**Background**

A maker of science kits wants a solar-powered wooden robot that children of eight and over build themselves. It has a face, drives straight ahead in sunshine, and runs indoors on two AA cells. Schools and gift shops will buy about 20,000 a year.

**Goals**

- Drives at 0.15 to 0.3 m/s on fresh cells, on a 3 V supply, and climbs a 1 in 10 ramp.
- Drives on sunlight alone in full sun. The child can aim it at a sun 30 to 50 degrees above the horizon.
- One control stops it in any light.
- A child changes the cells without tools and without taking the robot apart.
- It is built with one small cross-head screwdriver in about an hour, with no glue pot and no soldering.

**Constraints**

- Built size: at most 130 wide, 130 deep and 150 mm high. Mass with cells: at most 220 g.
- It takes a child's hand pressing down on its top with 50 N.
- It may be held still with the power on, without damage to the drive.
- Cells are IEC LR6, up to 14.5 x 50.5 mm. They are not rechargeable and must never be charged.
- The kit packs in a box of 200 x 160 x 50 mm.
- Use is dry, indoors and on a sunny terrace. It must pass the toy safety standards EN 71 and EN 62115.
- Factory cost of the boxed kit, without cells: at most 7 euros.
- The maker has a packing hall and a small assembly line. Around it are the usual suppliers of the toy trade: metal pressers, printers, plastics moulders, turners, foam and card converters, wood shops with saws, routers and lasers, wire formers, die casters, platers, and electronics assemblers and dealers.

The designer's answer:

### What the sun and a child's hand ask for

Heights below are from the body's lower edge, depths from its face. I assume 170 g with cells, so 1.67 N. On the ramp, with 0.05 for rolling, the robot needs 1.67 x 0.15 = 0.25 N. On 50 mm wheels that is 6.3 mN m at the axle.

The hand is the hard case. Its 50 N is thirty times the robot's own weight, and it runs through the top plate, walls, axle and tail.

### Stacking the cells over the drive

The kit packs flat, so the body is a box of flat plywood plates. The cells' holder, 58 x 32 x 15, is the largest thing inside. Lying beside the gearbox and motor it doesn't fit: they take about 29 of the 63 mm between the walls, and lengthwise its 58 exceeds the 54 between front and back. So it stands across the body above the gearbox, facing a door in the back. The gearbox ends at 31 high and the holder at 64, which leads to a body 75 high and 75 wide.

### Two driven wheels and a small one behind

Four wheels on a plywood body would rock on an uneven floor, so there are three. A plain skid at the tail would drag with about 0.15 N and tip the body back 7 degrees. A 20 mm tail wheel, 82 behind the axle, leaves a lean of 3. The centre of mass should lie about 18 behind the axle, so nearly four fifths of the weight presses on the driven wheels. At a friction of 0.4 they grip with 0.52 N, twice the ramp's need.

A hand at the rear edge of the top plate puts 30 N on the tail wheel, 40 behind the rear plate. So the tail arm has a shoulder above its tab, which bears on that plate 16 above the tail screw: 30 x 40 / 16 = 75 N on the screw. Without the shoulder the lever would be about 5 mm, and 240 N would pull the screw out.

Ahead of the axle, a hand tips the robot forward. Two toes stop that: the walls run on under the front plate and bear 15 mm ahead of the face, 4 mm off the floor. That is 34 mm ahead of the axle, where a 1 in 10 ramp rises 34 x 0.1 = 3.4 mm.

### Plates that hold without glue

All plates are 3 mm plywood, cut by laser. A router can't cut the 0.2 mm slits that I want, and dies for so many shapes would cost more than they save. The same machine engraves the face and the wheels.

Sheet thickness varies, so no slot relies on it: the slots are 3.2 wide. The grip is along the tab, 9.5 long in a slot 0.09 shorter, and two slits let the tab spring. Screws close the joints that a child will pull: 2.3 mm tapping screws bite in pilot holes, or in 1.5 mm notches in a plate's edge. The top plate is trapped by the antennae, which are screwed to lugs of the front plate.

### From 3,500 rpm to a walking toy

A flat 3 V motor turns at 3,500 rpm unloaded, and at 3,150 behind a diode. Stages of 12 teeth into 30 give 2.5 each. Three would drive the robot at 0.53 m/s and five at 0.08. Four give 39 to 1, 81 rpm and 0.21 m/s. One worm stage could do it too, but it locks when a child pushes the robot along.

The motor's rated 0.5 mN m becomes 0.5 x 39 x 0.9⁴ = 12.8 mN m at the axle, twice what the ramp needs. Stalled at full voltage it gives 62 mN m. The last 12-tooth gear then carries 9 N over a face of 2.1 mm, about 29 MPa at a form factor of 0.3, under half of acetal's yield of about 65. At an obstacle the wheels slip at about a quarter of the stall torque, so I leave out a clutch.

Cost shapes the gear train: three identical cluster gears, two on a steel pin and one idling on the axle, come from one mould. Gears, case and lid are moulded acetal, and the shafts run straight in it, without bearings.

### An axle under a child's hand

The axle is 2.5 mm steel. A hand over its middle puts 25 N on each wheel, about 20 mm outside the gearbox's bearing. At a side edge of the top plate it puts 43 N on one wheel: 43 x 20 / 1.53 mm³ = 560 MPa. Soft wire would stay bent, so it is boron steel, hardened and tempered, which yields at about 950. A 2 mm axle would reach 43 x 20 / 0.785 = 1,100 MPa and stay bent even so. The gear pin is 2.5 mm too, as the same gears run on both. Turning the axle from 4.5 mm bar would waste most of the bar. It is headed from wire instead, with a 4.5 mm flange that locates it and a 2.9 mm knurled seat for the output gear.

The axle runs in the gearbox and the left wall, and passes clear through a 3.5 mm hole in the right wall. Each wheel is screwed to a moulded hub, shaped as a 44-tooth gear. Crush ribs in its bore grip the axle's knurled ends.

### Sun or cells, with one switch

Two bought 3 V panels in parallel give about 0.2 A in full sun; driving takes about 40 mA. A changeover switch would ask the child to choose a supply. Instead, panels and cells each feed the on-off switch through their own Schottky diode. The stronger one drives, and the cells' diode blocks the panels' current, all but a small leakage. The price is 0.3 V, a tenth of the speed.

The motor's own resistance limits its current, but not that of a short between the leads. A resettable fuse does, soldered to the holder's plus terminal. It holds 0.5 A, more than the stalled motor's 0.3 A, and trips at 1 A.

Each panel is taped to a soft steel bracket, 0.5 thick, that a hand bends between 40 and 63 degrees. As the body leans back 3 degrees, that faces a sun 53 to 30 degrees high. A hinge with a friction screw would do the same with more pieces. The brackets are stamped and zinc plated.

### Leads kept off the axle

The leads come soldered, so the wired panels must pass up through a 62 x 9 slot in the top plate. Their leads return through slots in a cleat of the battery plate. The holder's leads run through two notches in that plate's end. Both hold the leads away from the axle. Glue-lined sleeves take the pull at the switch.

### Building it, and changing the cells

The gearbox comes closed, with motor and axle in place. The child screws it to the right wall, adds battery plate and door, and slides on the left wall. The wired switch slides into an open notch, which the front plate shuts. Tail, top plate, antennae, wheels and panels follow. The hubs need about 70 N, pressed against the table.

The door swings up on two square pins. Because the body leans, it would hang about 3 degrees open, so a small plywood catch holds it shut. One screw clamps the catch to the rear plate, and a thumb turns it up over the door's lower edge, or aside.

### Check against the brief

- **Speed:** met by calculation, 0.21 m/s unloaded and about 0.2 on a level floor, where 0.15 to 0.3 is asked.
- **Ramp:** met by calculation, 6.3 of 12.8 mN m.
- **Sunlight alone:** to be tested. With fresh cells fitted, the cells may do the driving, so a sunlight demonstration needs them out.
- **Aim:** met by calculation, 53 to 30 degrees. For the lowest sun the brackets bend to 60 + 3 = 63 degrees, where the panels' lower edges clear the top plate by about 0.6 mm: to be tried. How often the steel takes rebending is to be tested.
- **Stop in any light:** met, the switch cuts both supplies.
- **Cell change:** met, though a hand must hold the door up. The largest cell, 14.5 x 50.5, fits: the beds are 14.6 wide, and 53.4 - 50.5 = 2.9 mm is left for the pressed spring.
- **One screwdriver, one hour:** no other tool is needed. The hour and the 70 N push are to be tested with children.
- **Size:** met, 117 wide, 126 deep and 136 high, or 138 high with the panels at 63 degrees, within 130 x 130 x 150.
- **Mass:** 170 g estimated. The pieces may add up to about 192 g, still under 220: to be weighed.
- **50 N hand:** not met at the rear corners, and to be tested at the rear, side and front edges. In the middle of the top plate it puts 9.4 N on the tail wheel, as the lean moves the hand 3 mm back, and 9.4 x 40 / 16 = 24 N on the tail screw, whose grip isn't known yet. At the rear edge these become 30 N and 75 N. Whether the screw holds 75 N in the arm's edge is to be tested; if not, it needs a longer screw and a deeper notch. At a rear corner the hand is 37.5 from the middle, but the line from wheel to tail wheel only about 20, so the robot tips over sideways. That stays open: it needs a foot at each rear corner that reaches out beyond the top plate, as the toes do in front. The 7.5 mm strip behind the top plate's slot reaches 34 MPa under the same hand: to be tested. A hand at a side edge above the axle puts 560 MPa in the axle, which yields at about 950: to be tested. At the front edge the robot tips onto its toes and keeps the hand about 5 mm behind them. The toes then carry 50 x 25.6 / 31.2 = 41 N, which makes 20.5 x 18 / 20.2 mm³ = 18 MPa at the root of each, or 37 MPa if a hand near a corner loads only one: to be tested.
- **Held still:** the gears bear it when cool, at 29 of 65 MPa. The motor's heat at 0.3 A, and how the teeth stand it, is to be tested.
- **No charging of cells:** not fully shown. The diodes block the current, but a Schottky diode leaks a little in reverse, more when hot. The leakage into the cells is to be measured in hot sun; if it charges them, the cells need a diode that leaks less.
- **Box:** the largest built unit, gearbox with axle, is 99 x 46 x 32 and fits. The whole packing is to be tried.
- **Dry use:** met, with bare plywood, and plated steel outside the gearbox. Whether the foam tape keeps hold of sun-heated panels is to be tested.
- **Toy standards:** to be tested. The points to raise are how long the door's catch keeps its grip under a thumb, and whether the fuse still carries the stalled motor's 0.3 A on a hot terrace.
- **Cost:** not costed. Before release, quotes for 20,000 kits a year must be added up against the 7 euros. Flat laser-cut plates, one cluster gear used three times, and no clutch serve it; the fuse, the door's catch and the thicker axle add to it.

design.py (build123d, millimetres) builds the pieces and their assembly, and ends with product, the parts list, where each made piece names the folder of its shop programs. Its other words: bodies: what moves as one, the first standing still; joins: how the copies of a body hold; joints: a tree, each at 0 in the pose drawn; flexible: thin and springy; stops: copies that meet at the end of a range; couples: gears, screws, belts and cables; rolls: how it runs on the floor; cables: drawn only; order: each copy with the way it comes from, and how far; show: about six seconds of the product at work; along: threaded on before the wire is fixed; yearly: how many are made in a year; spec: the ratings, loads, sizes and flows of such a product; drives: what moves each axis; tolerances: datums, sizes and fits that matter, by piece. Part 1 of 2:

FILE: design.py
"""A slot-together plywood robot that drives on two solar panels or two AA cells."""
import math

from build123d import *


# Body sizes: x across from the middle, y back from the face, z up from the lower edge of the face.
SIDES = (1, -1)  # the robot's left, then its right
PLY = 3
WIDTH = 75
HEIGHT = 75
WALL_X = 33  # middle of each wall
WALL_DEPTH = 54
CORNER_R = 3
INNER_X = WALL_X - PLY / 2
OUTER_X = WALL_X + PLY / 2
BACK_Y = PLY + WALL_DEPTH

# Toes: each wall runs on below the front plate, to stop a robot that a hand tips forward
TOE = ((-16, -7.6), (6, -6.5), (20, 0), (PLY, 0), (PLY, -0.3), (-16, -0.3))  # the underside lies level, 4 off the floor
TOE_R = 1

# Tabs: two slits let each one spring into a slightly shorter slot
TAB = 9.5
TAB_GRIP = 0.09  # set for each batch of plywood by a test cut
SLOT_W = 3.2  # takes the thickest sheet
TAB_LEAD_IN = 0.4
SLIT = 0.2
SLIT_DEPTH = 4.5
FRONT_TABS_Z = (14, 61)
TOP_TAB_Y = 37.5
REAR_TAB_Z = 17
SHELF_Y, SHELF_Z = 36, 46.5  # middle of the battery plate
SHELF_HEIGHT = 30
CLEAT_W, CLEAT_H, CLEAT_SLOT_X, CLEAT_SLOT_W, CLEAT_SLOT_DEPTH = 13, 10, 2.5, 1.5, 6
LEAD_NOTCH_PITCH, LEAD_NOTCH_DEPTH = 18, 2  # for the holder's leads

# Screws
SCREW_D, SCREW_PITCH = 2.3, 0.9
SCREW_L, ANTENNA_SCREW_L, SHORT_SCREW_L = 7, 6, 4  # no tip stands out of the wood
LONG_SCREW_L = 16  # through the wall and the gearbox case, and 6 into its lid
FLANGE_D, FLANGE_H = 5, 0.4
DOME_D, DOME_H = 3.8, 1.3
CROSS, CROSS_W, CROSS_DEPTH = 2.6, 0.6, 1.2  # recess for a PH1 driver
CLEAR_D = 2.4
PILOT_D = 1.7
NOTCH_W, NOTCH_DEPTH = 1.5, 4.5  # a screw bites into the flanks of a notch in the plate's edge
REAR_SCREW_Z = 7.5

# Face
EYE_D, EYE_PITCH, EYE_Z = 8.5, 25, 54.2
SMILE_D = 8.5
SMILE_W = 2.2  # width of the slot that the laser cuts
LUG_X, LUG_W, LUG_H, LUG_R = 19.5, 8.5, 10, 2
LUG_SCREW_Z = 81.5
GROOVE, GROOVE_DEPTH = 0.3, 0.3
BORDER = 63
CONSOLE_W, CONSOLE_H, CONSOLE_Z, CONSOLE_RIM = 57, 37, 27.5, 3
DIVIDER_X = 10.5
GRILLE_X, GRILLE_PITCH, GRILLE_D, GRILLE_COLUMNS, GRILLE_ROWS = -7.7, 5.1, 3, 6, 5
SLIDERS = ((14.8, 32), (20.8, 22))  # x of each track, z of its knob
TRACK_W, TRACK_H = 2, 25
KNOB_W, KNOB_H = 5, 2

# Antennae
ANTENNA_HEAD_D, ANTENNA_HEAD_Z = 18, 113
TENON_W, TENON_SLOT_W = 7, 7.3

# Top plate: the wired panels pass through its long slot
TOP_OVERHANG, TOP_DEPTH = 3, 66.5
LUG_SLOT_W = 9
PASS_W, PASS_DEPTH, PASS_Y, PASS_R = 62, 9, 51.5, 2
WIRE_GAP_D = 18

# Back: a fixed lower plate, and a door through which the cells are changed
REAR_HEIGHT = 28
DOOR_GAP = 0.5
HINGE_Y, HINGE_Z = BACK_Y + PLY / 2, 69.5
EAR_R = 4.5
EAR_HOLE_D = 4.5  # the door's square pins turn freely in it
DOOR_TOP_Z = 74
DOOR_PIN_SPAN = 70
DOOR_OPEN = 126
CATCH_X, CATCH_Z, CATCH_L, CATCH_W = 18, 22, 16, 8  # turned up, it laps the door by 5.5

# Tail: an arm, a brace across it, and a small wheel on a shouldered pin
TAIL_REACH, TAIL_Z, TAIL_TIP_R = 40, 4, 4.5
TAIL_BOTTOM_Z, TAIL_TOP_Z = 2, 26  # a shoulder above the tab bears on the rear plate, 16 above the screw
TAIL_TAB, TAIL_TAB_Z = 7, 16.7
TAIL_SCREW_Z = 6.7
BRACE_Z, BRACE_LAP = 11, 5
BRACE_TAB, BRACE_TAB_X = 5.5, 8.5
BRACE_W, BRACE_TIP_W, BRACE_REACH, BRACE_R = 28, 11, 16, 2
TAIL_WHEEL_D, TAIL_WHEEL_BORE, TAIL_WHEEL_GAP = 20, 1.95, 0.3
PIN_HEAD_D, PIN_HEAD_H = 4.4, 0.8
PIN_SHOULDER_D, PIN_SHOULDER_L = 2.3, PLY + 2 * TAIL_WHEEL_GAP  # runs in the arm's drilled hole
PIN_L = PIN_SHOULDER_L + PLY
TAIL_Y = BACK_Y + PLY + TAIL_REACH

# Axle and wheels
AXLE_Y, AXLE_Z = 18, 15
AXLE_D, AXLE_L, SHAFT_CHAMFER = 2.5, 99, 0.3  # the gear pin is as thick as the axle
SHAFT_D = 2  # motor shaft and tail pin
AXLE_HOLE_D, AXLE_PASS_D = 2.9, 3.5  # the axle runs in the gearbox and the left wall, and passes clear through the right wall
RUN_BORE, BORE_CHAMFER = 2.7, 0.3
THRUST_D, THRUST_T, GEAR_SEAT_D, GEAR_SEAT_L = 4.5, 0.6, 2.9, 2.9  # the axle's flange and the output gear's seat
COLLAR_D, COLLAR_L, COLLAR_BORE = 5.5, 4, 2.45
WHEEL_D, WHEEL_RIM_D, WHEEL_HUB_D, SPOKES = 50, 41, 10.5, 6
WHEEL_CLOCKS = {1: 18, -1: 55}  # how far each wheel's screws stand from upright
HUB_TEETH, HUB_WEB, HUB_D, HUB_L = 44, 1.1, 5.5, 6
HUB_HOLES, HUB_HOLE_R = 4, 5.5  # two of the holes take screws
HUB_BORE, HUB_RIBS, HUB_RIB_W, HUB_RIB_BORE = 2.56, 3, 0.2, 2.42  # crush ribs: a wheel goes on with about 70 N

# Gears: four stages of 12 into 30
MODULE, PRESSURE_ANGLE, BACKLASH = 0.5, 20, 0.12
PINION_TEETH, GEAR_TEETH, SHIFT, STAGES = 12, 30, 0.3, 4
ROOT_ROUND = 0.12
GEAR_FACE, CLUSTER_L = 1.5, 4.2
PINION_L, PINION_BORE = 4, 1.94
PINION_BORE_LIMITS = (-0.035, 0.03)  # the widest bore still grips the motor's smooth shaft
OUTPUT_FACE, OUTPUT_HUB_D, OUTPUT_BORE = 2.1, 5, 2.82
GEAR_PLAY = 0.15  # at each thrust face
END_PLAY = 0.2  # under the axle's flange
GATE_DIMPLE_D, GATE_DIMPLE_DRAFT = 2.2, 10  # the gates' stubs lie sunk in dimples, clear of the thrust faces
GEAR_GATES, GEAR_GATE_R, GEAR_GATE_DEPTH = 3, 5, 0.5
HUB_GATES, HUB_GATE_R, HUB_GATE_DEPTH = 2, 2.95, 0.3
CENTRES = MODULE * (PINION_TEETH + GEAR_TEETH) / 2
STAGE_RATIO = GEAR_TEETH / PINION_TEETH
RATIO = STAGE_RATIO**STAGES

# Gearbox: x back from the axle, y up, z inward from the right wall
BOX_T, BOX_WALL, DRAFT = 14, 1.5, 1
BOX_HOLES_X, BOX_HOLES_Y, BOX_CORNER_R = (-10, 31), 13.5, 2.5
BOX_HOLE, BOX_PILOT = (2.35, 2.5), (1.7, 1.85)  # corner holes of case and lid, at the floor and at the rim
BOX_HALF = BOX_T / 2
BOX_MID = sum(BOX_HOLES_X) / 2
BOX_L = BOX_HOLES_X[1] - BOX_HOLES_X[0] + 2 * BOX_CORNER_R
BOX_H = 2 * (BOX_HOLES_Y + BOX_CORNER_R)
BOX_BLEND_R, BOX_FLOOR_R = 0.8, 0.4
PIT_D, PIT_DEPTH, PIT_Z, SIDE_PIT_PITCH, END_PIT_PITCH = 1.2, 0.2, 2.5, 27, 19  # small pits in the outer walls
PEGS_X, PEG_D, PEG_L = (1, 20), 2, 2.6  # the pegs locate the lid
SOCKET_D, SOCKET_L, SOCKET_CORE_D, SOCKET_BOSS_D, PEG_RIB_W = 2.1, 2.9, 1.7, 4.2, 2.2
BEARING_BOSS_D = 4.4
GEAR_PIN_L, GEAR_PIN_CHAMFER, PIN_SEAT_D = 12, 0.2, 2.55  # ISO 2338 pin
CASE_SCREW_L, CASE_SCREW_HEAD_D = 12, 3.7  # countersunk, to close the lower corners
CASE_SINK_D = 3.8
HIGH_CLUSTER_Z, IDLER_Z = 7.6, 5.5
LOW_CLUSTER_Z = HIGH_CLUSTER_Z - GEAR_PLAY - CLUSTER_L
THRUST_Z = BOX_WALL + END_PLAY
OUTPUT_Z = THRUST_Z + THRUST_T
OUTPUT_L = IDLER_Z - GEAR_PLAY - OUTPUT_Z
PINION_Z = BOX_T - BOX_WALL - END_PLAY - PINION_L

# Motor: size 300, 3 V
MOTOR_D, MOTOR_L, MOTOR_CAP, MOTOR_EDGE_R = 24.4, 12.3, 2.5, 0.9
MOTOR_BOSS_D, MOTOR_SEAT_D, MOTOR_BOSS_H, MOTOR_SHAFT_L = 6, 6.1, 1.2, 8
MOTOR_SCREW_R, MOTOR_SCREW_D, MOTOR_SCREW_L, MOTOR_SCREW_HEAD = 8.5, 2, 3, (4, 1.6)  # ISO 7045, 1.5 into the can
MOTOR_TAB_R, MOTOR_TAB_L, MOTOR_TAB_W, MOTOR_TAB_T = 8, 2.5, 2.4, 0.4
VOLTS, MOTOR_RPM, MOTOR_RATED, MOTOR_STALL, MESH_EFFICIENCY = 3, 3500, 0.0005, 0.0024, 0.9

# On-off rocker switch: standard 21 x 15 snap-in case with two 4.8 tabs
SWITCH_L, SWITCH_W, SWITCH_RIM, SWITCH_BEVEL = 21, 15, 2, 60
WING_L, WING_STEP, WING_RIBS, WING_RIB_H = 5, 0.75, 6, 0.15
SWITCH_BODY_L, SWITCH_BODY_W, SWITCH_DEPTH = 19, 12.7, 12.5
SWITCH_TAB_W, SWITCH_TAB_L, SWITCH_TAB_T, SWITCH_TAB_PITCH = 4.8, 7.5, 0.8, 7
SWITCH_Y, SWITCH_Z = PLY + SWITCH_W / 2, 44
SWITCH_NOTCH_L, SWITCH_NOTCH_DEPTH = 19.4, 14.3
ROCKER_L, ROCKER_W, ROCKER_TILT = 15.4, 10.4, 14
ROCKER_END_H, ROCKER_DIP_H, ROCKER_PIVOT_D = 4, 2.2, 1.2

# Two Schottky diodes (DO-41) on the switch's middle tab, one for each supply
DIODE_D, DIODE_L, DIODE_LEG_D, DIODE_LAP, DIODE_LEG, DIODE_DROP = 2.4, 4.6, 0.8, 4, 1.5, 0.3
# Glue-lined heat-shrink sleeve over each tab, as shrunk
SLEEVE_L, SLEEVE_NECK_L, SLEEVE_NECK_W, SLEEVE_WALL = 18, 3, 4, 0.4

# Holder for two AA cells (IEC LR6)
HOLDER_L, HOLDER_W, HOLDER_H, HOLDER_WALL, HOLDER_END = 58, 32, 15, 1, 1.5
HOLDER_Z = 48
HOLDER_HOLE_PITCH, HOLDER_SLOT_L, HOLDER_SEAT_D, HOLDER_MID_HOLE_D = 20, 4, 5.4, 3  # mounting slots between the cells
HOLDER_SIDE_H, HOLDER_WINDOW = 7, (2, 5)
CELL_D, CELL_L, CELL_NIB_D, CELL_NIB_H, CELL_PITCH = 14.3, 50.3, 5.1, 1.2, 15.4
CELL_BED_D = 14.6
CLIP_X, CLIP_W, CLIP_MOUTH, CLIP_LEAD_IN, CLIP_H = 17, 6, 13.2, 20, 13.5  # lips on both sides of each cell
CONTACT_T, CONTACT_W, BUTTON_H, EYELET_D = 0.4, 9, 0.8, 3
COIL_WIRE, COIL_D, COIL_TIP_D, COIL_TURNS = 0.6, 8, 4, 3.5
COIL_FREE = 7.5  # cells of 49.2 to 50.5 press it in by 3.3 to 4.6, with 5 to 7 N
CELL_AXIS = HOLDER_WALL + CELL_BED_D / 2
CONTACT_X = HOLDER_L / 2 - HOLDER_END - CONTACT_T
CELL_FOOT = CELL_L - (CONTACT_X - BUTTON_H)  # from the holder's middle to a cell's minus end

# Resettable fuse (size 1812) on the holder's plus eyelet
FUSE_L, FUSE_W, FUSE_T, FUSE_LAP = 4.5, 3.2, 1, 0.8

# Solar panels, each taped to a soft steel bracket
PANEL, PANEL_T, PANEL_BOARD, PANEL_EDGE_R = 54, 2.8, 1, 1.6
PANEL_X, PANEL_RISE, PANEL_TILT, PANEL_DROOP = 29.5, 27, 57, 4  # bent to 63 degrees, the panels still clear the top plate
SOLAR_CELLS, SOLAR_CELL_W, SOLAR_CELL_L, SOLAR_CELL_PITCH, SOLAR_CELL_T = 6, 7.4, 39, 8.2, 0.3
FINGERS, FINGER_W, FINGER_PITCH = 5, 0.12, 1.5
RIBBON_L, RIBBON_W = 49.5, 0.9
PAD_D, PAD_X, PAD_T = 4, 4, 0.1
BRACKET_X, BRACKET_Y = 14, 18.5  # where the legs' outer faces meet
BRACKET_T, BRACKET_W, BRACKET_LEG, BRACKET_BEND_R, BRACKET_TIP_R = 0.5, 11, 18, 0.8, 3
BRACKET_HOLE_D, BRACKET_HOLE_PITCH, BRACKET_PAIR = 2.2, 5, 6
BRACKET_HOLES = [(0, BRACKET_HOLE_PITCH), *[(side * BRACKET_PAIR / 2, 2 * BRACKET_HOLE_PITCH) for side in SIDES], (0, 3 * BRACKET_HOLE_PITCH)]
BRACKET_SETBACK = (BRACKET_BEND_R + BRACKET_T) / math.tan(math.radians(PANEL_TILT / 2))
TAPE_T, TAPE_W, PAD_L, TAPE_R = 1, 10, 20, 0.5
WIRE_D = 1.2

# The body leans back until the tail wheel meets the floor
LEAN = math.degrees(
    math.asin((WHEEL_D - TAIL_WHEEL_D) / 2 / math.hypot(TAIL_Y - AXLE_Y, AXLE_Z - TAIL_Z))
    - math.atan2(AXLE_Z - TAIL_Z, TAIL_Y - AXLE_Y)
)

UP = (Align.CENTER, Align.CENTER, Align.MIN)
DOWN = (Align.CENTER, Align.CENTER, Align.MAX)
FOOT = (Align.CENTER, Align.MIN)


def polar(radius, angle):
    return radius * math.cos(angle), radius * math.sin(angle)


def tangent_point(start, centre, radius, hand):
    """Where a line from start touches a circle, passing it on the right (1) or the left (-1)."""
    dx, dy = start[0] - centre[0], start[1] - centre[1]
    x, y = polar(radius, math.atan2(dy, dx) + hand * math.acos(radius / math.hypot(dx, dy)))
    return centre[0] + x, centre[1] + y


def add_tabs(places, length=TAB, slit=SLIT_DEPTH):
    """Tabs on the open sketch, each standing out along the y of its place."""
    with BuildSketch(mode=Mode.PRIVATE) as tab:
        Rectangle(length, PLY, align=FOOT)
        fillet(tab.vertices().group_by(Axis.Y)[-1], TAB_LEAD_IN)
    with Locations(*places):
        add(tab.sketch)
        if slit:
            with Locations(*[(side * length / 4, PLY - slit) for side in SIDES]):
                Rectangle(SLIT, slit, align=FOOT, mode=Mode.SUBTRACT)


def cut_screw_notch(outline, x, y):
    """A notch with a rounded mouth, in an upright edge of the open sketch."""
    with Locations((x, y)):
        Rectangle(2 * NOTCH_DEPTH, NOTCH_W, mode=Mode.SUBTRACT)
    fillet(outline.vertices().sort_by_distance((x, y, 0))[:2], TAB_LEAD_IN)


def box_lines(x, y, width, height):
    corners = [(x + a * width / 2, y + b * height / 2) for a, b in ((-1, -1), (1, -1), (1, 1), (-1, 1))]
    return corners + corners[:1]


def face_engraving():
    """Border, console, sliders and grille: polylines, and circles as (x, y, diameter)."""
    inner_h = CONSOLE_H - 2 * CONSOLE_RIM
    lines = [
        box_lines(0, HEIGHT / 2, BORDER, BORDER),
        box_lines(0, CONSOLE_Z, CONSOLE_W, CONSOLE_H),
        box_lines(0, CONSOLE_Z, CONSOLE_W - 2 * CONSOLE_RIM, inner_h),
        [(DIVIDER_X, CONSOLE_Z - inner_h / 2), (DIVIDER_X, CONSOLE_Z + inner_h / 2)],
    ]
    for x, knob_z in SLIDERS:
        lines.append(box_lines(x, knob_z, KNOB_W, KNOB_H))
        for way in SIDES:
            near, far = knob_z + way * KNOB_H / 2, CONSOLE_Z + way * TRACK_H / 2
            lines.append([(x - TRACK_W / 2, near), (x - TRACK_W / 2, far), (x + TRACK_W / 2, far), (x + TRACK_W / 2, near)])
    grille = GridLocations(GRILLE_PITCH, GRILLE_PITCH, GRILLE_COLUMNS, GRILLE_ROWS).local_locations
    return lines, [(GRILLE_X + p.position.X, CONSOLE_Z + p.position.Y, GRILLE_D) for p in grille]


def wheel_engraving():
    """Spokes between a hub and a rim."""
    turns = [math.tau * k / SPOKES for k in range(SPOKES)]
    return [[polar(WHEEL_HUB_D / 2, a), polar(WHEEL_RIM_D / 2, a)] for a in turns], [(0, 0, WHEEL_RIM_D), (0, 0, WHEEL_HUB_D)]


def grooves(lines, circles):
    """The engraved lines as a sketch on the upper face of a plate."""
    with BuildSketch(Plane.XY.offset(PLY)) as marks:
        for x, y, d in circles:
            with Locations((x, y)):
                Circle((d + GROOVE) / 2)
                Circle((d - GROOVE) / 2, mode=Mode.SUBTRACT)
        for line in lines:
            for (x0, y0), (x1, y1) in zip(line, line[1:]):
                with Locations(((x0 + x1) / 2, (y0 + y1) / 2)):
                    Rectangle(math.hypot(x1 - x0, y1 - y0) + GROOVE, GROOVE, rotation=math.degrees(math.atan2(y1 - y0, x1 - x0)))
    return marks.sketch


def make_front_plate():
    with BuildPart() as plate:
        with BuildSketch() as outline:
            Rectangle(WIDTH, HEIGHT, align=FOOT)
            fillet(outline.vertices().group_by(Axis.Y)[0], CORNER_R)
            with Locations(*[(side * LUG_X, HEIGHT) for side in SIDES]):
                Rectangle(LUG_W, LUG_H, align=FOOT)
            fillet(outline.vertices().group_by(Axis.Y)[-1], LUG_R)
            with Locations(*[(side * LUG_X, LUG_SCREW_Z) for side in SIDES]):
                Circle(CLEAR_D / 2, mode=Mode.SUBTRACT)
            with Locations(*[(side * WALL_X, z) for side in SIDES for z in FRONT_TABS_Z]):
                Rectangle(SLOT_W, TAB - TAB_GRIP, mode=Mode.SUBTRACT)
        extrude(amount=PLY)
        with BuildSketch():  # smile and eyes
            with Locations((0, EYE_Z)):
                Circle(SMILE_D / 2)
                Circle(SMILE_D / 2 - SMILE_W, mode=Mode.SUBTRACT)
                Rectangle(SMILE_D, SMILE_D, align=FOOT, mode=Mode.SUBTRACT)
                with GridLocations(EYE_PITCH, 0, 2, 1):
                    Circle(EYE_D / 2)
        extrude(amount=PLY, mode=Mode.SUBTRACT)
        extrude(grooves(*face_engraving()), amount=-GROOVE_DEPTH, mode=Mode.SUBTRACT)
    return plate.part


def wall_outline(axle_hole_d):
    """What both walls share; x runs back from the face, y up."""
    with BuildSketch() as outline:
        with Locations((PLY, 0)):
            Rectangle(WALL_DEPTH, HEIGHT, align=Align.MIN)
        Polygon(*TOE, align=None)
        fillet(outline.vertices().group_by(Axis.X)[0], TOE_R)
        with Locations((HINGE_Y, HINGE_Z)):
            Circle(EAR_R)
            Circle(EAR_HOLE_D / 2, mode=Mode.SUBTRACT)
        add_tabs([*[Location((PLY, z), 90) for z in FRONT_TABS_Z], Location((TOP_TAB_Y, HEIGHT)), Location((BACK_Y, REAR_TAB_Z), -90)])
        cut_screw_notch(outline, BACK_Y, REAR_SCREW_Z)
        with Locations((SHELF_Y, SHELF_Z)):
            Rectangle(SLOT_W, TAB - TAB_GRIP, mode=Mode.SUBTRACT)
        with Locations((AXLE_Y, AXLE_Z)):
            Circle(axle_hole_d / 2, mode=Mode.SUBTRACT)
    return outline.sketch


def make_left_wall():
    with BuildPart() as wall:
        with BuildSketch():
            add(wall_outline(AXLE_HOLE_D))
            with Locations((PLY, SWITCH_Z)):  # open at the front, so that the wired switch slides in
                Rectangle(2 * SWITCH_NOTCH_DEPTH, SWITCH_NOTCH_L, mode=Mode.SUBTRACT)
        extrude(amount=PLY)
    return wall.part


def make_right_wall():
    with BuildPart() as wall:
        with BuildSketch():
            add(wall_outline(AXLE_PASS_D))
            with Locations(*[(AXLE_Y + x, AXLE_Z + BOX_HOLES_Y) for x in BOX_HOLES_X]):  # gearbox screws
                Circle(CLEAR_D / 2, mode=Mode.SUBTRACT)
        extrude(amount=PLY)
    return wall.part


def make_top_plate():
    with BuildPart() as plate:
        with BuildSketch():
            with Locations((0, -TOP_OVERHANG)):
                RectangleRounded(WIDTH, TOP_DEPTH, CORNER_R, align=FOOT)
            with Locations(*[(side * WALL_X, TOP_TAB_Y) for side in SIDES]):
                Rectangle(SLOT_W, TAB - TAB_GRIP, mode=Mode.SUBTRACT)
            with Locations(*[(side * LUG_X, PLY - SLOT_W) for side in SIDES]):  # T-slots for lug and antenna
                Rectangle(LUG_SLOT_W, SLOT_W, align=FOOT, mode=Mode.SUBTRACT)
                Rectangle(TENON_SLOT_W, 2 * SLOT_W, align=FOOT, mode=Mode.SUBTRACT)
        extrude(amount=PLY)
        with BuildSketch() as opening:
            with Locations((0, PASS_Y - PASS_DEPTH / 2)):
                Circle(WIRE_GAP_D / 2)
                Rectangle(WIRE_GAP_D, WIRE_GAP_D, align=FOOT, mode=Mode.SUBTRACT)
                Rectangle(PASS_W, PASS_DEPTH, align=FOOT)
            fillet(opening.vertices(), PASS_R)
        extrude(amount=PLY, mode=Mode.SUBTRACT)
    return plate.part


def make_rear_plate():
    with BuildPart() as plate:
        with BuildSketch() as outline:
            Rectangle(WIDTH, REAR_HEIGHT, align=FOOT)
            fillet(outline.vertices().group_by(Axis.Y)[0], CORNER_R)
            with Locations(*[(side * WALL_X, REAR_TAB_Z) for side in SIDES]):
                Rectangle(SLOT_W, TAB - TAB_GRIP, mode=Mode.SUBTRACT)
            with Locations((0, TAIL_TAB_Z)):
                Rectangle(SLOT_W, TAIL_TAB - TAB_GRIP, mode=Mode.SUBTRACT)
            with Locations(*[(side * BRACE_TAB_X, BRACE_Z) for side in SIDES]):
                Rectangle(BRACE_TAB - TAB_GRIP, SLOT_W, mode=Mode.SUBTRACT)
            with Locations((CATCH_X, CATCH_Z)):
                Circle(PILOT_D / 2, mode=Mode.SUBTRACT)
            with Locations((0, TAIL_SCREW_Z), *[(side * WALL_X, REAR_SCREW_Z) for side in SIDES]):
                Circle(CLEAR_D / 2, mode=Mode.SUBTRACT)
        extrude(amount=PLY)
    return plate.part


def make_door():
    """Battery door, with its hinge line along x."""
    bottom = REAR_HEIGHT + DOOR_GAP - HINGE_Z
    with BuildPart() as door:
        with BuildSketch() as outline:
            with Locations((0, bottom)):
                Rectangle(WIDTH, -bottom - EAR_R - DOOR_GAP, align=FOOT)
                fillet(outline.vertices().group_by(Axis.Y)[-1], CORNER_R)
                Rectangle(2 * (INNER_X - DOOR_GAP), DOOR_TOP_Z - HINGE_Z - bottom, align=FOOT)
            Rectangle(DOOR_PIN_SPAN, PLY)
        extrude(amount=PLY)
    return door.part


def make_door_catch():
    """Built about its screw hole. It is drawn turned aside, so that the door can swing; a thumb turns it up over the door's lower edge."""
    with BuildPart() as catch:
        with BuildSketch():
            with Locations(((CATCH_L - CATCH_W) / 2, 0)):
                SlotOverall(CATCH_L, CATCH_W)
            Circle(CLEAR_D / 2, mode=Mode.SUBTRACT)
        extrude(amount=PLY)
    return catch.part


def make_battery_plate():
    """The leads bend round it, which eases their solder joints and keeps them off the axle:
    the panels' in the slots of its cleat, the holder's in two notches that the left wall shuts."""
    with BuildPart() as plate:
        with BuildSketch() as outline:
            Rectangle(2 * INNER_X, SHELF_HEIGHT)
            with Locations((0, SHELF_HEIGHT / 2)):
                Rectangle(CLEAT_W, CLEAT_H, align=FOOT)
            with Locations(*[(side * CLEAT_SLOT_X, SHELF_HEIGHT / 2 + CLEAT_H - CLEAT_SLOT_DEPTH) for side in SIDES]):
                Rectangle(CLEAT_SLOT_W, CLEAT_H, align=FOOT, mode=Mode.SUBTRACT)
            fillet(outline.vertices().group_by(Axis.Y)[-1], TAB_LEAD_IN)
            add_tabs([Location((side * INNER_X, 0), -90 * side) for side in SIDES])
            with Locations(*[(-INNER_X, side * LEAD_NOTCH_PITCH / 2) for side in SIDES]):
                Rectangle(2 * LEAD_NOTCH_DEPTH, CLEAT_SLOT_W, mode=Mode.SUBTRACT)
            with Locations(*[(side * HOLDER_HOLE_PITCH / 2, HOLDER_Z - SHELF_Z) for side in SIDES]):
                Circle(PILOT_D / 2, mode=Mode.SUBTRACT)
        extrude(amount=PLY)
    return plate.part


def make_tail_arm():
    """x runs back from the rear plate, y up."""

    with BuildPart() as arm:
        with BuildSketch() as outline:
            with BuildLine():
                tip = CenterArc((TAIL_REACH, TAIL_Z), TAIL_TIP_R, 0, 360, mode=Mode.PRIVATE)
                upper = Line((0, TAIL_TOP_Z), tangent_point((0, TAIL_TOP_Z), (TAIL_REACH, TAIL_Z), TAIL_TIP_R, -1))
                lower = Line((0, TAIL_BOTTOM_Z), tangent_point((0, TAIL_BOTTOM_Z), (TAIL_REACH, TAIL_Z), TAIL_TIP_R, 1))
                ThreePointArc(upper @ 1, tip @ 0, lower @ 1)
                Line(lower @ 0, upper @ 0)
            make_face()
            add_tabs([Location((0, TAIL_TAB_Z), 90)], TAIL_TAB, slit=PLY)
            with Locations((0, BRACE_Z)):
                Rectangle(2 * BRACE_LAP, SLOT_W, mode=Mode.SUBTRACT)
            cut_screw_notch(outline, 0, TAIL_SCREW_Z)
            with Locations((TAIL_REACH, TAIL_Z)):
                Circle(CLEAR_D / 2, mode=Mode.SUBTRACT)
        extrude(amount=PLY)
    return arm.part


def make_tail_brace():
    """Keeps the tail arm square to the rear plate; the arm seats on the floor of its notch and thrusts through it."""
    with BuildPart() as brace:
        with BuildSketch() as outline:
            half = [(BRACE_W / 2, 0), (BRACE_W / 2, BRACE_LAP), (BRACE_TIP_W / 2, BRACE_REACH)]
            Polygon(*half, *[(-x, y) for x, y in reversed(half)], align=None)
            fillet(outline.vertices().filter_by(lambda v: v.Y > 0), BRACE_R)
            add_tabs([Location((side * BRACE_TAB_X, 0), 180) for side in SIDES], BRACE_TAB, slit=0)
            with Locations((0, BRACE_LAP)):
                Rectangle(SLOT_W, BRACE_REACH, align=FOOT, mode=Mode.SUBTRACT)
        extrude(amount=PLY)
    return brace.part


def make_tail_wheel():
    with BuildPart() as wheel:
        with BuildSketch():
            Circle(TAIL_WHEEL_D / 2)
            Circle(TAIL_WHEEL_BORE / 2, mode=Mode.SUBTRACT)
        extrude(amount=PLY)
    return wheel.part


def make_antenna():
    """Built about its screw hole."""
    shoulder = HEIGHT + PLY - LUG_SCREW_Z
    with BuildPart() as antenna:
        with BuildSketch():
            with Locations((0, shoulder)):
                Rectangle(LUG_W, ANTENNA_HEAD_Z - HEIGHT - PLY, align=FOOT)
            with Locations((0, ANTENNA_HEAD_Z - LUG_SCREW_Z)):
                Circle(ANTENNA_HEAD_D / 2)
            add_tabs([Location((0, shoulder), 180)], TENON_W, slit=0)
            Circle(PILOT_D / 2, mode=Mode.SUBTRACT)
        extrude(amount=PLY)
    return antenna.part


def make_wheel():
    with BuildPart() as wheel:
        with BuildSketch():
            Circle(WHEEL_D / 2)
            with PolarLocations(HUB_HOLE_R, 2, start_angle=90):
                Circle(PILOT_D / 2, mode=Mode.SUBTRACT)
        extrude(amount=PLY)
        extrude(grooves(*wheel_engraving()), amount=-GROOVE_DEPTH, mode=Mode.SUBTRACT)
    return wheel.part


def gear_outline(teeth, shift=0.0, gap_on_x=False):
    """Involute spur teeth, with a tooth or a gap on the x axis."""
    alpha = math.radians(PRESSURE_ANGLE)
    pitch_r = MODULE * teeth / 2
    base_r, tip_r, root_r = pitch_r * math.cos(alpha), pitch_r + MODULE * (1 + shift), pitch_r - MODULE * (1.25 - shift)
    thickness = MODULE * (math.pi / 2 + 2 * shift * math.tan(alpha)) - BACKLASH / 2

    def half_angle(r):
        roll = math.acos(min(base_r / r, 1))
        return thickness / (2 * pitch_r) + math.tan(alpha) - alpha - math.tan(roll) + roll

    foot_r = root_r + ROOT_ROUND
    start_r = max(base_r, foot_r)
    flank = [(r, half_angle(r)) for r in (start_r, (start_r + tip_r) / 2, tip_r)]
    step, foot = math.tau / teeth, flank[0][1]
    with BuildSketch() as outline:
        with BuildLine():
            for k in range(teeth):
                middle = (k + gap_on_x / 2) * step
                for side in SIDES:
                    ThreePointArc(*[polar(r, middle + side * a) for r, a in flank])
                    if foot_r < start_r:
                        Line(polar(foot_r, middle + side * foot), polar(start_r, middle + side * foot))
                Line(*[polar(tip_r, middle + side * flank[-1][1]) for side in SIDES])
                ThreePointArc(polar(foot_r, middle + foot), polar(root_r, middle + step / 2), polar(foot_r, middle + step - foot))
        make_face()
    return outline.sketch


def bore_mouth(part, diameter, end):
    """The edge of the central bore at the lower (0) or upper (-1) end."""
    rims = part.edges().filter_by(GeomType.CIRCLE).filter_by(lambda e: abs(e.radius - diameter / 2) < 1e-6 and e.is_closed)
    return rims.sort_by(Axis.Z)[end]


def gate_places(count, radius):
    return [polar(radius, math.tau * (k / count + 1 / 8)) for k in range(count)]


def sink_gates(face, count, radius, depth):
    """Dimples in the open part, on a plane that looks out of it."""
    floor_r = GATE_DIMPLE_D / 2 - depth * math.tan(math.radians(GATE_DIMPLE_DRAFT))
    with Locations(*[Plane((x, y, face.origin.Z), z_dir=face.z_dir) for x, y in gate_places(count, radius)]):
        Cone(floor_r, GATE_DIMPLE_D / 2, depth, align=DOWN, mode=Mode.SUBTRACT)


def make_hub_gear():
    """Serves as the wheel's hub; its teeth mesh with nothing. The axle's knurl bites into the ribs of its bore, and the axle's end stops on the wheel."""
    with BuildPart() as hub:
        extrude(gear_outline(HUB_TEETH), amount=HUB_WEB)
        with BuildSketch(Plane.XY.offset(HUB_WEB)):
            Circle(HUB_D / 2)
        extrude(amount=HUB_L - HUB_WEB, taper=DRAFT)
        with BuildSketch():
            Circle(HUB_BORE / 2)
            with PolarLocations(HUB_BORE / 2, HUB_RIBS):
                Rectangle(HUB_BORE / 2, HUB_RIB_W, mode=Mode.SUBTRACT)
            Circle(HUB_RIB_BORE / 2)
        extrude(amount=HUB_L, mode=Mode.SUBTRACT)
        with Locations((0, 0, HUB_L)):  # lead-in
            Cone(HUB_BORE / 2 - BORE_CHAMFER, HUB_BORE / 2 + BORE_CHAMFER, 2 * BORE_CHAMFER, align=DOWN, mode=Mode.SUBTRACT)
        with PolarLocations(HUB_HOLE_R, HUB_HOLES):
            Hole(CLEAR_D / 2)
        sink_gates(-Plane.XY, HUB_GATES, HUB_GATE_R, HUB_GATE_DEPTH)
    return hub.part


def make_pinion():
    with BuildPart() as pinion:
        extrude(gear_outline(PINION_TEETH, SHIFT, gap_on_x=True), amount=PINION_L)
        Hole(PINION_BORE / 2)
        chamfer(bore_mouth(pinion, PINION_BORE, -1), BORE_CHAMFER)
    return pinion.part


def make_cluster_gear():
    with BuildPart() as cluster:
        extrude(gear_outline(PINION_TEETH, SHIFT, gap_on_x=True), amount=CLUSTER_L - GEAR_FACE)
        with BuildSketch(Plane.XY.offset(CLUSTER_L - GEAR_FACE)):
            add(gear_outline(GEAR_TEETH, -SHIFT))
        extrude(amount=GEAR_FACE)
        Hole(RUN_BORE / 2)
        chamfer(bore_mouth(cluster, RUN_BORE, 0), BORE_CHAMFER)
        sink_gates(Plane.XY.offset(CLUSTER_L), GEAR_GATES, GEAR_GATE_R, GEAR_GATE_DEPTH)
    return cluster.part


def make_output_gear():
    """Slides freely along the axle, hub first, and is pressed over its seat up to the flange."""
    with BuildPart() as gear:
        Cylinder(OUTPUT_HUB_D / 2, OUTPUT_L - OUTPUT_FACE, align=UP)
        with BuildSketch(Plane.XY.offset(OUTPUT_L - OUTPUT_FACE)):
            add(gear_outline(GEAR_TEETH, -SHIFT))
        extrude(amount=OUTPUT_FACE)
        Hole(OUTPUT_BORE / 2)
        chamfer(bore_mouth(gear, OUTPUT_BORE, 0), BORE_CHAMFER)
        sink_gates(Plane.XY.offset(OUTPUT_L), GEAR_GATES, GEAR_GATE_R, GEAR_GATE_DEPTH)
    return gear.part


BOX_CORNERS = [(x, side * BOX_HOLES_Y) for x in BOX_HOLES_X for side in SIDES]
BOX_PEGS = [(x, side * BOX_HOLES_Y) for x in PEGS_X for side in SIDES]
CASE_SINKS = [(x, -BOX_HOLES_Y) for x in BOX_HOLES_X]  # the case screws' heads lie below the face that seats on the wall
# x and height of the gears' thrust faces
CASE_BOSSES = [(CENTRES, LOW_CLUSTER_Z - GEAR_PLAY)]
LID_BOSSES = [(x, BOX_T - z - CLUSTER_L - GEAR_PLAY) for x, z in ((CENTRES, HIGH_CLUSTER_Z), (0, IDLER_Z))]


def box_envelope(sinks=()):
    """The outside of a gearbox half: floor on z = 0, rim at the parting."""
    with BuildPart() as envelope:
        with BuildSketch(Plane.XY.offset(BOX_HALF)):
            with Locations((BOX_MID, 0)):
                RectangleRounded(BOX_L, BOX_H, BOX_CORNER_R)
        extrude(amount=-BOX_HALF, taper=DRAFT)
        walls = envelope.faces().filter_by(GeomType.PLANE).filter_by(Plane.XY, reverse=True)
        front, sides = walls.sort_by(Axis.X)[0], [walls.sort_by(Axis.Y)[end] for end in (0, -1)]
        for wall, pitch in [(front, END_PIT_PITCH), *[(side, SIDE_PIT_PITCH) for side in sides]]:
            with BuildSketch(Plane(wall.center(), x_dir=Vector(0, 0, 1).cross(wall.normal_at()), z_dir=wall.normal_at())):
                with Locations(*[(side * pitch / 2, PIT_Z - BOX_HALF / 2) for side in SIDES]):
                    Circle(PIT_D / 2)
            extrude(amount=-PIT_DEPTH, taper=45, mode=Mode.SUBTRACT)
        for place in sinks:
            with Locations(place):
                Cone(CASE_SINK_D / 2, SCREW_D / 2, (CASE_SINK_D - SCREW_D) / 2, align=UP, mode=Mode.SUBTRACT)
    return envelope.part


def box_half(envelope, bosses, peg_boss_d, corner_hole):
    """What case and lid share: shell, corner holes, axle bearing and the seat of the gear pin."""
    with BuildPart() as half:
        add(envelope)
        with BuildSketch(Plane.XY.offset(BOX_HALF)) as room:
            with Locations((BOX_MID, 0)):
                Rectangle(BOX_L - 2 * BOX_WALL, BOX_H - 2 * BOX_WALL)
            with Locations(*BOX_CORNERS):
                Circle(BOX_CORNER_R, mode=Mode.SUBTRACT)
            with Locations(*[(x, y + math.copysign(BOX_CORNER_R, y)) for x, y in BOX_PEGS]):
                SlotCenterToCenter(2 * BOX_CORNER_R, peg_boss_d, rotation=90, mode=Mode.SUBTRACT)
            on_wall = lambda v: abs(v.Y) > BOX_H / 2 - BOX_WALL - 1e-6 or abs(v.X - BOX_MID) > BOX_L / 2 - BOX_WALL - 1e-6
            fillet(room.vertices().filter_by(on_wall), BOX_BLEND_R)
        extrude(amount=BOX_WALL - BOX_HALF, taper=DRAFT, mode=Mode.SUBTRACT)
        for x, top in bosses:
            with BuildSketch(Plane.XY.offset(BOX_WALL)):
                with Locations((x, 0)):
                    Circle(BEARING_BOSS_D / 2)
            extrude(amount=top - BOX_WALL, taper=DRAFT)
        floor = half.faces().filter_by(Plane.XY).sort_by(Axis.Z)[1]
        fillet(floor.edges(), BOX_FLOOR_R)
        with Locations((CENTRES, 0, (BOX_T - GEAR_PIN_L) / 2 - GEAR_PLAY)):
            Cylinder(PIN_SEAT_D / 2, GEAR_PIN_L, align=UP, mode=Mode.SUBTRACT)
        Hole(RUN_BORE / 2)
        with Locations(*BOX_CORNERS):
            Cone(*[d / 2 for d in corner_hole], BOX_HALF, align=UP, mode=Mode.SUBTRACT)
        chamfer(bore_mouth(half, PIN_SEAT_D, -1), BORE_CHAMFER)
    return half.part


def make_gearbox_case():
    with BuildPart() as case:
        add(box_half(box_envelope(CASE_SINKS), CASE_BOSSES, SOCKET_BOSS_D, BOX_HOLE))
        with Locations(*[(x, y, BOX_HALF) for x, y in BOX_PEGS]):  # sockets, cored down to the floor
            Cylinder(SOCKET_D / 2, SOCKET_L, align=DOWN, mode=Mode.SUBTRACT)
            Cone(SOCKET_CORE_D / 2, PEG_D / 2, BOX_HALF - BOX_WALL, align=DOWN, mode=Mode.SUBTRACT)
    return case.part


def make_gearbox_lid():
    """Carries the size 300 motor on its outer face; all four corner screws cut their threads in it."""
    with BuildPart() as lid:
        add(box_half(box_envelope(), LID_BOSSES, PEG_RIB_W, BOX_PILOT))
        with Locations(*[(x, y, BOX_HALF) for x, y in BOX_PEGS]):
            Cylinder(PEG_D / 2, PEG_L, align=UP)
        chamfer(lid.edges().group_by(Axis.Z)[-1], BORE_CHAMFER)
        with Locations((2 * CENTRES, 0)):
            Hole(MOTOR_SEAT_D / 2)
            with PolarLocations(MOTOR_SCREW_R, 2, start_angle=90):
                Hole(CLEAR_D / 2)
    return lid.part


def make_axle():
    """Its flange locates it: a push to the right ends on the case's floor, one to the left goes through the gears' hubs to the lid.
    Knurled under the output gear and both hubs; hardened and tempered, so that a hand on the robot doesn't bend it."""
    with BuildPart() as axle:
        Cylinder(AXLE_D / 2, AXLE_L)
        chamfer(axle.edges().filter_by(GeomType.CIRCLE), SHAFT_CHAMFER)
        with Locations((0, 0, THRUST_Z - INNER_X)):
            Cylinder(THRUST_D / 2, THRUST_T, align=UP)
        with Locations((0, 0, OUTPUT_Z - INNER_X)):
            Cylinder(GEAR_SEAT_D / 2, GEAR_SEAT_L - SHAFT_CHAMFER, align=UP)
            with Locations((0, 0, GEAR_SEAT_L)):  # lead-in
                Cone(GEAR_SEAT_D / 2, AXLE_D / 2, SHAFT_CHAMFER, align=DOWN)
    return axle.part


def make_tail_pin():
    """The tail wheel is pressed on its knurled tip as far as the shoulder, where the tip lies flush with the wheel."""
    with BuildPart() as pin:
        Cylinder(SHAFT_D / 2, PIN_L, align=DOWN)
        Cylinder(PIN_SHOULDER_D / 2, PIN_SHOULDER_L, align=DOWN)
        Cylinder(PIN_HEAD_D / 2, PIN_HEAD_H, align=UP)
        ends = pin.edges().filter_by(GeomType.CIRCLE).sort_by(Axis.Z)
        chamfer([ends[0], ends[-1]], SHAFT_CHAMFER)
    return pin.part


def bracket_leg():
    """One leg of a bracket, running along y from the end of the bend."""
    shoulder, tip = 2 * BRACKET_HOLE_PITCH, (0, BRACKET_LEG - BRACKET_TIP_R)
    x, y = tangent_point((BRACKET_W / 2, shoulder), tip, BRACKET_TIP_R, 1)
    with BuildSketch() as leg:
        with BuildLine():
            Polyline((-x, y), (-BRACKET_W / 2, shoulder), (-BRACKET_W / 2, 0), (BRACKET_W / 2, 0), (BRACKET_W / 2, shoulder), (x, y))
            ThreePointArc((x, y), (0, BRACKET_LEG), (-x, y))
        make_face()
        with Locations((0, 0), *BRACKET_HOLES):
            Circle(BRACKET_HOLE_D / 2, mode=Mode.SUBTRACT)
    return leg.sketch


def make_bracket():
    """The foot lies on z = 0 and points back; a slot through the bend lets a hand bend it to another tilt."""
    bend_axis = Axis((0, 0, BRACKET_BEND_R + BRACKET_T), (-1, 0, 0))
    halving = Plane((0, -BRACKET_SETBACK, 0), x_dir=(1, 0, 0)).rotated((PANEL_TILT / 2, 0, 0))
    with BuildPart() as bracket:
        foot = extrude(bracket_leg(), amount=BRACKET_T)
        root_faces = bracket.faces().filter_by(Plane.XZ).group_by(Axis.Y)[0]
        revolve(root_faces, bend_axis, 180 - PANEL_TILT)
        mirror(foot, about=halving)
    return bracket.part


def make_tape_pad():
    with BuildPart() as tape:
        with BuildSketch():
            RectangleRounded(TAPE_W, PAD_L, TAPE_R)
        extrude(amount=TAPE_T)
    return tape.part


# Bought parts


def make_collar():
    """Stock push-on collar for a 2.5 mm axle: an end stop beside the gearbox, and one inside the left wall."""
    with BuildPart() as collar:
        Cylinder(COLLAR_D / 2, COLLAR_L, align=UP)
        Hole(COLLAR_BORE / 2)
        chamfer(bore_mouth(collar, COLLAR_BORE, 0), BORE_CHAMFER)
    return collar.part


def cross_recess(top):
    with BuildSketch(Plane.XY.offset(top)) as recess:
        Rectangle(CROSS, CROSS_W)
        Rectangle(CROSS_W, CROSS)
    return recess.sketch


def washer_head_screw(length):
    with BuildPart() as screw:
        Cylinder(SCREW_D / 2, length, align=DOWN)
        chamfer(screw.edges().sort_by(Axis.Z)[0], SHAFT_CHAMFER)
        Cylinder(FLANGE_D / 2, FLANGE_H, align=UP)
        Cylinder(DOME_D / 2, FLANGE_H + DOME_H, align=UP)
        fillet(screw.edges().sort_by(Axis.Z)[-1], DOME_H - FLANGE_H / 2)
        extrude(cross_recess(FLANGE_H + DOME_H), amount=-CROSS_DEPTH, mode=Mode.SUBTRACT)
    return screw.part


def make_screw():
    return washer_head_screw(SCREW_L)


def make_antenna_screw():
    return washer_head_screw(ANTENNA_SCREW_L)


def make_short_screw():
    return washer_head_screw(SHORT_SCREW_L)


def make_long_screw():
    return washer_head_screw(LONG_SCREW_L)


def make_motor_screw():
    head_d, head_h = MOTOR_SCREW_HEAD
    with BuildPart() as screw:
        Cylinder(MOTOR_SCREW_D / 2, MOTOR_SCREW_L, align=DOWN)
        chamfer(screw.edges().sort_by(Axis.Z)[0], SHAFT_CHAMFER)
        Cylinder(head_d / 2, head_h, align=UP)
        fillet(screw.edges().sort_by(Axis.Z)[-1], head_h / 3)
        extrude(cross_recess(head_h), amount=-CROSS_DEPTH, mode=Mode.SUBTRACT)
    return screw.part


def make_case_screw():
    with BuildPart() as screw:
        Cylinder(SCREW_D / 2, CASE_SCREW_L, align=DOWN)
        chamfer(screw.edges().sort_by(Axis.Z)[0], SHAFT_CHAMFER)
        Cone(SCREW_D / 2, CASE_SCREW_HEAD_D / 2, (CASE_SCREW_HEAD_D - SCREW_D) / 2, align=DOWN)
        extrude(cross_recess(0), amount=-CROSS_DEPTH / 3, mode=Mode.SUBTRACT)
    return screw.part


def make_gear_pin():
    with BuildPart() as pin:
        Cylinder(AXLE_D / 2, GEAR_PIN_L, align=UP)
        chamfer(pin.edges().filter_by(GeomType.CIRCLE), GEAR_PIN_CHAMFER)
    return pin.part


def make_motor():
    """The front face lies on z = 0 and the shaft points up."""
    with BuildPart() as motor:
        Cylinder(MOTOR_D / 2, MOTOR_L - MOTOR_CAP, align=DOWN)
        fillet(motor.edges().sort_by(Axis.Z)[-1], MOTOR_EDGE_R)
        with Locations((0, 0, MOTOR_CAP - MOTOR_L)):
            Cylinder((MOTOR_D - 1) / 2, MOTOR_CAP, align=DOWN)
        Cylinder(MOTOR_BOSS_D / 2, MOTOR_BOSS_H, align=UP)
        Cylinder(SHAFT_D / 2 + 0.02, 2 * MOTOR_BOSS_H + 2, mode=Mode.SUBTRACT)
        with Locations((0, 0, -MOTOR_L)):
            Cylinder(MOTOR_BOSS_D / 2, MOTOR_TAB_L / 2, align=DOWN)  # rear bearing
            with PolarLocations(MOTOR_TAB_R, 2):
                Box(MOTOR_TAB_T, MOTOR_TAB_W, MOTOR_TAB_L, align=DOWN)
        with PolarLocations(MOTOR_SCREW_R, 2):
            Hole(MOTOR_SCREW_D / 2, 3)
    return motor.part


def make_motor_shaft():
    inside = MOTOR_BOSS_H + 0.9
    with BuildPart() as shaft:
        with Locations((0, 0, -inside)):
            Cylinder(SHAFT_D / 2, MOTOR_SHAFT_L + inside, align=UP)
        chamfer(shaft.edges().sort_by(Axis.Z)[-1], 0.2)
    return shaft.part


def make_switch_case():
    """The bezel seats on z = 0; the rocker tips about y."""
    with BuildPart() as case:
        Box(SWITCH_L, SWITCH_W, SWITCH_RIM / 2, align=UP)
        extrude(case.faces().sort_by(Axis.Z)[-1], SWITCH_RIM / 2, taper=SWITCH_BEVEL)
        Box(SWITCH_BODY_L, SWITCH_BODY_W, SWITCH_DEPTH, align=DOWN)
        with BuildSketch(Plane.XZ):  # ribbed wings that catch behind the wall
            end = SWITCH_BODY_L / 2
            Polygon((end, -PLY / 2), (end, -PLY - WING_L), (end + WING_STEP, -PLY - 0.3), (end + 0.2, -PLY), align=None)
            with Locations(*[(end + WING_STEP * k / (WING_RIBS + 2), WING_L * (k / (WING_RIBS + 2) - 1) - PLY) for k in range(1, WING_RIBS + 1)]):
                Circle(WING_RIB_H)
            mirror(about=Plane.YZ)
        extrude(amount=SWITCH_BODY_W / 4, both=True)
        with Locations((0, 0, -SWITCH_DEPTH / 3)):
            Box(ROCKER_L + 0.6, ROCKER_W + 0.4, SWITCH_DEPTH, align=UP, mode=Mode.SUBTRACT)
        with Locations(Location((0, 0, 0), (90, 0, 0))):
            Cylinder(ROCKER_PIVOT_D / 2 + 0.05, ROCKER_W + 1.6, mode=Mode.SUBTRACT)
        with Locations((0, 0, -SWITCH_DEPTH), (SWITCH_TAB_PITCH, 0, -SWITCH_DEPTH)):
            Box(SWITCH_TAB_T, SWITCH_TAB_W, SWITCH_TAB_L, align=DOWN)
    return case.part


def make_rocker():
    """Built level about its pivot, with a hollow face for the finger."""
    half, top = ROCKER_L / 2, SWITCH_RIM / 2
    with BuildPart() as rocker:
        with BuildSketch(Plane.XZ):
            with BuildLine():
                ThreePointArc((-half, top + ROCKER_END_H), (0, top + ROCKER_DIP_H), (half, top + ROCKER_END_H))
                Polyline((half, top + ROCKER_END_H), (half, -SWITCH_RIM), (-half, -SWITCH_RIM), (-half, top + ROCKER_END_H))
            make_face()
            Circle(half, mode=Mode.INTERSECT)
        extrude(amount=ROCKER_W / 2, both=True)
        Cylinder(ROCKER_PIVOT_D / 2, ROCKER_W + 1.5, rotation=(90, 0, 0))
    return rocker.part


def make_diode():
    """The cathode's leg points up and laps the switch's tab; the anode's is cut short for the lead."""
    with BuildPart() as diode:
        Cylinder(DIODE_D / 2, DIODE_L, align=DOWN)
        Cylinder(DIODE_LEG_D / 2, DIODE_LAP, align=UP)
        Cylinder(DIODE_LEG_D / 2, DIODE_L + DIODE_LEG, align=DOWN)
    return diode.part

def make_sleeve():
    """Its lining melts round a tab, what is soldered to it and the ends of the leads, so that no bare leg takes a pull."""
    rows = ((0, SWITCH_TAB_W), (SLEEVE_L - SLEEVE_NECK_L, SWITCH_TAB_W), (SLEEVE_L, SLEEVE_NECK_W))
    with BuildPart() as sleeve:
        for wall, mode in ((SLEEVE_WALL, Mode.ADD), (0, Mode.SUBTRACT)):
            for depth, width in rows:
                with BuildSketch(Plane.XY.offset(-depth)) as section:
                    Rectangle(DIODE_D + 2 * wall, width + 2 * wall)
                    fillet(section.vertices().group_by(Axis.X)[0], DIODE_D / 2 + wall)
            loft(ruled=True, mode=mode)
    return sleeve.part


def make_holder():
    """Open tray; the cells lie along x, each in two clips: a springy outer finger and a lip of the middle rib."""
    inner_l = HOLDER_L - 2 * HOLDER_END
    lip_z = CELL_AXIS + math.sqrt(CELL_BED_D**2 - CLIP_MOUTH**2) / 2
    with BuildPart() as tray:
        with BuildSketch():
            RectangleRounded(HOLDER_L, HOLDER_W, HOLDER_WALL)
        extrude(amount=HOLDER_H)
        with BuildSketch(Plane.YZ):  # two beds, whose mouths are narrower than a cell
            with Locations(*[(side * CELL_PITCH / 2, CELL_AXIS) for side in SIDES]):
                Circle(CELL_BED_D / 2)
            with Locations(*[(side * CELL_PITCH / 2, lip_z) for side in SIDES]):
                flare = (CLIP_H - lip_z) * math.tan(math.radians(CLIP_LEAD_IN))
                Trapezoid(CLIP_MOUTH + 2 * flare, CLIP_H - lip_z, 90 - CLIP_LEAD_IN, rotation=180, align=(Align.CENTER, Align.MAX))
            with Locations((0, CLIP_H)):
                Rectangle(HOLDER_W, HOLDER_H, align=FOOT)
        extrude(amount=inner_l / 2, both=True, mode=Mode.SUBTRACT)
        for height, width in ((HOLDER_SIDE_H, HOLDER_W), (CELL_AXIS - CONTACT_W / 2, CELL_PITCH + CONTACT_W)):
            with BuildSketch(Plane.XY.offset(height)):  # beside the clips, the sides and the rib are low
                Rectangle(inner_l, width)
                with GridLocations(2 * CLIP_X, 0, 2, 1):
                    Rectangle(CLIP_W, HOLDER_W, mode=Mode.SUBTRACT)
            extrude(amount=HOLDER_H, mode=Mode.SUBTRACT)
        with BuildSketch(Plane.YZ.offset(CONTACT_X)):
            with Locations(*[(side * CELL_PITCH / 2, CELL_AXIS) for side in SIDES]):
                Circle(EYELET_D / 2)
        extrude(amount=HOLDER_END + CONTACT_T, mode=Mode.SUBTRACT)
        with BuildSketch():
            Circle(HOLDER_MID_HOLE_D / 2)
            with GridLocations(HOLDER_HOLE_PITCH, 0, 2, 1):
                SlotOverall(HOLDER_SLOT_L, CLEAR_D)
            with Locations(*[(inner_l / 2, side * CELL_PITCH / 2) for side in SIDES]):  # windows under the terminals
                Rectangle(*HOLDER_WINDOW, align=(Align.MAX, Align.CENTER))
        extrude(amount=HOLDER_H, mode=Mode.SUBTRACT)
        with Locations(*[(side * HOLDER_HOLE_PITCH / 2, 0, HOLDER_WALL) for side in SIDES]):  # seats that sink the heads below the cells
            Cylinder(HOLDER_SEAT_D / 2, HOLDER_H, align=UP, mode=Mode.SUBTRACT)
    return tray.part


def make_holder_contacts():
    """A link at one end puts the cells in series; eyelets at the other take the leads."""
    rise = CONTACT_X - CELL_FOOT
    path = Helix(pitch=rise / COIL_TURNS, height=rise, radius=COIL_D / 2, cone_angle=math.degrees(math.atan2(COIL_TIP_D - COIL_D, 2 * rise)))
    with BuildPart() as coil:
        with BuildSketch(Plane(path @ 0, z_dir=path % 0)):
            Circle(COIL_WIRE / 2)
        sweep(path=path, is_frenet=True)
    with BuildPart() as contacts:
        with Locations((-CONTACT_X - CONTACT_T / 2, 0, CELL_AXIS)):
            Box(CONTACT_T, CELL_PITCH + CONTACT_W, CONTACT_W)
        for side in SIDES:
            y = -side * CELL_PITCH / 2
            with Locations(Location((CONTACT_X, y, CELL_AXIS), (0, 90, 0))):
                Box(CONTACT_W, CONTACT_W, CONTACT_T, align=UP)
                Cylinder(EYELET_D / 2, HOLDER_END + 2 * CONTACT_T, align=UP)
            with Locations(Location((side * CONTACT_X, y, CELL_AXIS), (0, -90 * side, 0))):
                Cylinder(CELL_NIB_D / 2, BUTTON_H, align=UP)
            with Locations(Location((-side * CONTACT_X, y, CELL_AXIS), (0, 90 * side, 0))):
                add(coil.part)
    return contacts.part


def make_fuse():
    """One end is soldered to the holder's plus eyelet; the lead starts at the other."""
    with BuildPart() as fuse:
        Box(FUSE_T, FUSE_W, FUSE_L, align=(Align.MIN, Align.CENTER, Align.MAX))
    return fuse.part


def make_cell():
    with BuildPart() as cell:
        Cylinder(CELL_D / 2, CELL_L - CELL_NIB_H, align=UP)
        chamfer(cell.edges().filter_by(GeomType.CIRCLE), 0.4)
        Cylinder(CELL_NIB_D / 2, CELL_L, align=UP)
    return cell.part


def solar_cell_areas():
    with BuildSketch(Plane.XY.offset(PANEL_T)) as areas:
        with GridLocations(SOLAR_CELL_PITCH, 0, SOLAR_CELLS, 1):
            Rectangle(SOLAR_CELL_W, SOLAR_CELL_L)
    return areas.sketch


def solar_conductor_areas():
    """The fingers on each cell and the ribbon along their lower ends."""
    with BuildSketch(Plane.XY.offset(PANEL_T)) as areas:
        with GridLocations(SOLAR_CELL_PITCH, 0, SOLAR_CELLS, 1):
            with GridLocations(FINGER_PITCH, 0, FINGERS, 1):
                Rectangle(FINGER_W, SOLAR_CELL_L)
        with Locations((0, -(SOLAR_CELL_L + RIBBON_W) / 2)):
            Rectangle(RIBBON_L, RIBBON_W)
    return areas.sketch


def make_panel_board():
    with BuildPart() as board:
        Box(PANEL, PANEL, PANEL_BOARD, align=UP)
        with GridLocations(2 * PAD_X, 0, 2, 1):
            Cylinder(PAD_D / 2, PAD_T, align=UP, mode=Mode.SUBTRACT)
    return board.part


def make_panel_resin():
    with BuildPart() as resin:
        with Locations((0, 0, PANEL_BOARD)):
            Box(PANEL, PANEL, PANEL_T - PANEL_BOARD, align=UP)
        fillet(resin.edges().group_by(Axis.Z)[-1], PANEL_EDGE_R)
        extrude(solar_cell_areas(), amount=-SOLAR_CELL_T, mode=Mode.SUBTRACT)
        extrude(solar_conductor_areas(), amount=-PAD_T, mode=Mode.SUBTRACT)
    return resin.part


def make_panel_cells():
    with BuildPart() as cells:
        extrude(solar_cell_areas(), amount=-SOLAR_CELL_T)
        extrude(solar_conductor_areas(), amount=-PAD_T, mode=Mode.SUBTRACT)
    return cells.part


def make_panel_conductors():
    with BuildPart() as conductors:
        extrude(solar_conductor_areas(), amount=-PAD_T)
        with GridLocations(2 * PAD_X, 0, 2, 1):
            Cylinder(PAD_D / 2, PAD_T, align=UP)
    return conductors.part


# Places

BODY = Pos(0, 0, WHEEL_D / 2) * Rot(-LEAN, 0, 0) * Pos(0, -AXLE_Y, -AXLE_Z)


def facing(x, y, z, way):
    """A place on the body whose z points "front", "back", "left", "right" or "up"."""
    x_dir, z_dir = {
        "front": ((1, 0, 0), (0, -1, 0)),
        "back": ((-1, 0, 0), (0, 1, 0)),
        "left": ((0, 1, 0), (1, 0, 0)),
        "right": ((0, -1, 0), (-1, 0, 0)),
        "up": ((1, 0, 0), (0, 0, 1)),
    }[way]
    return BODY * Plane((x, y, z), x_dir, z_dir).location


GEARBOX = facing(-INNER_X, AXLE_Y, AXLE_Z, "left")
LID = GEARBOX * Pos(0, 0, BOX_T) * Rot(180, 0, 0)
MOTOR = LID * Pos(2 * CENTRES, 0, 0) * Rot(0, 0, 90)
SWITCH = facing(OUTER_X, SWITCH_Y, SWITCH_Z, "left") * Rot(0, 0, -90)
HOLDER = facing(0, SHELF_Y + PLY / 2, HOLDER_Z, "back") * Rot(0, 0, 180)
SLEEVES = [SWITCH * Pos(x + (SWITCH_TAB_T - DIODE_D) / 2, 0, -SWITCH_DEPTH) for x in (0, SWITCH_TAB_PITCH)]
DIODES = {side: SLEEVES[0] * Pos(0, side * DIODE_D / 2, -SWITCH_TAB_L) for side in SIDES}  # the panels' one, then the cells'
COLLARS_X = (BOX_T - INNER_X + END_PLAY, INNER_X - 2 * GEAR_PLAY - COLLAR_L)
WHEELS = {side: facing(side * AXLE_L / 2, AXLE_Y, AXLE_Z, "left" if side > 0 else "right") * Rot(0, 0, side * WHEEL_CLOCKS[side]) for side in SIDES}
HUBS = {side: WHEELS[side] * Rot(180, 0, 0) for side in SIDES}
BRACKETS = {side: facing(side * BRACKET_X, BRACKET_Y + BRACKET_SETBACK, HEIGHT + PLY + TAPE_T, "up") for side in SIDES}
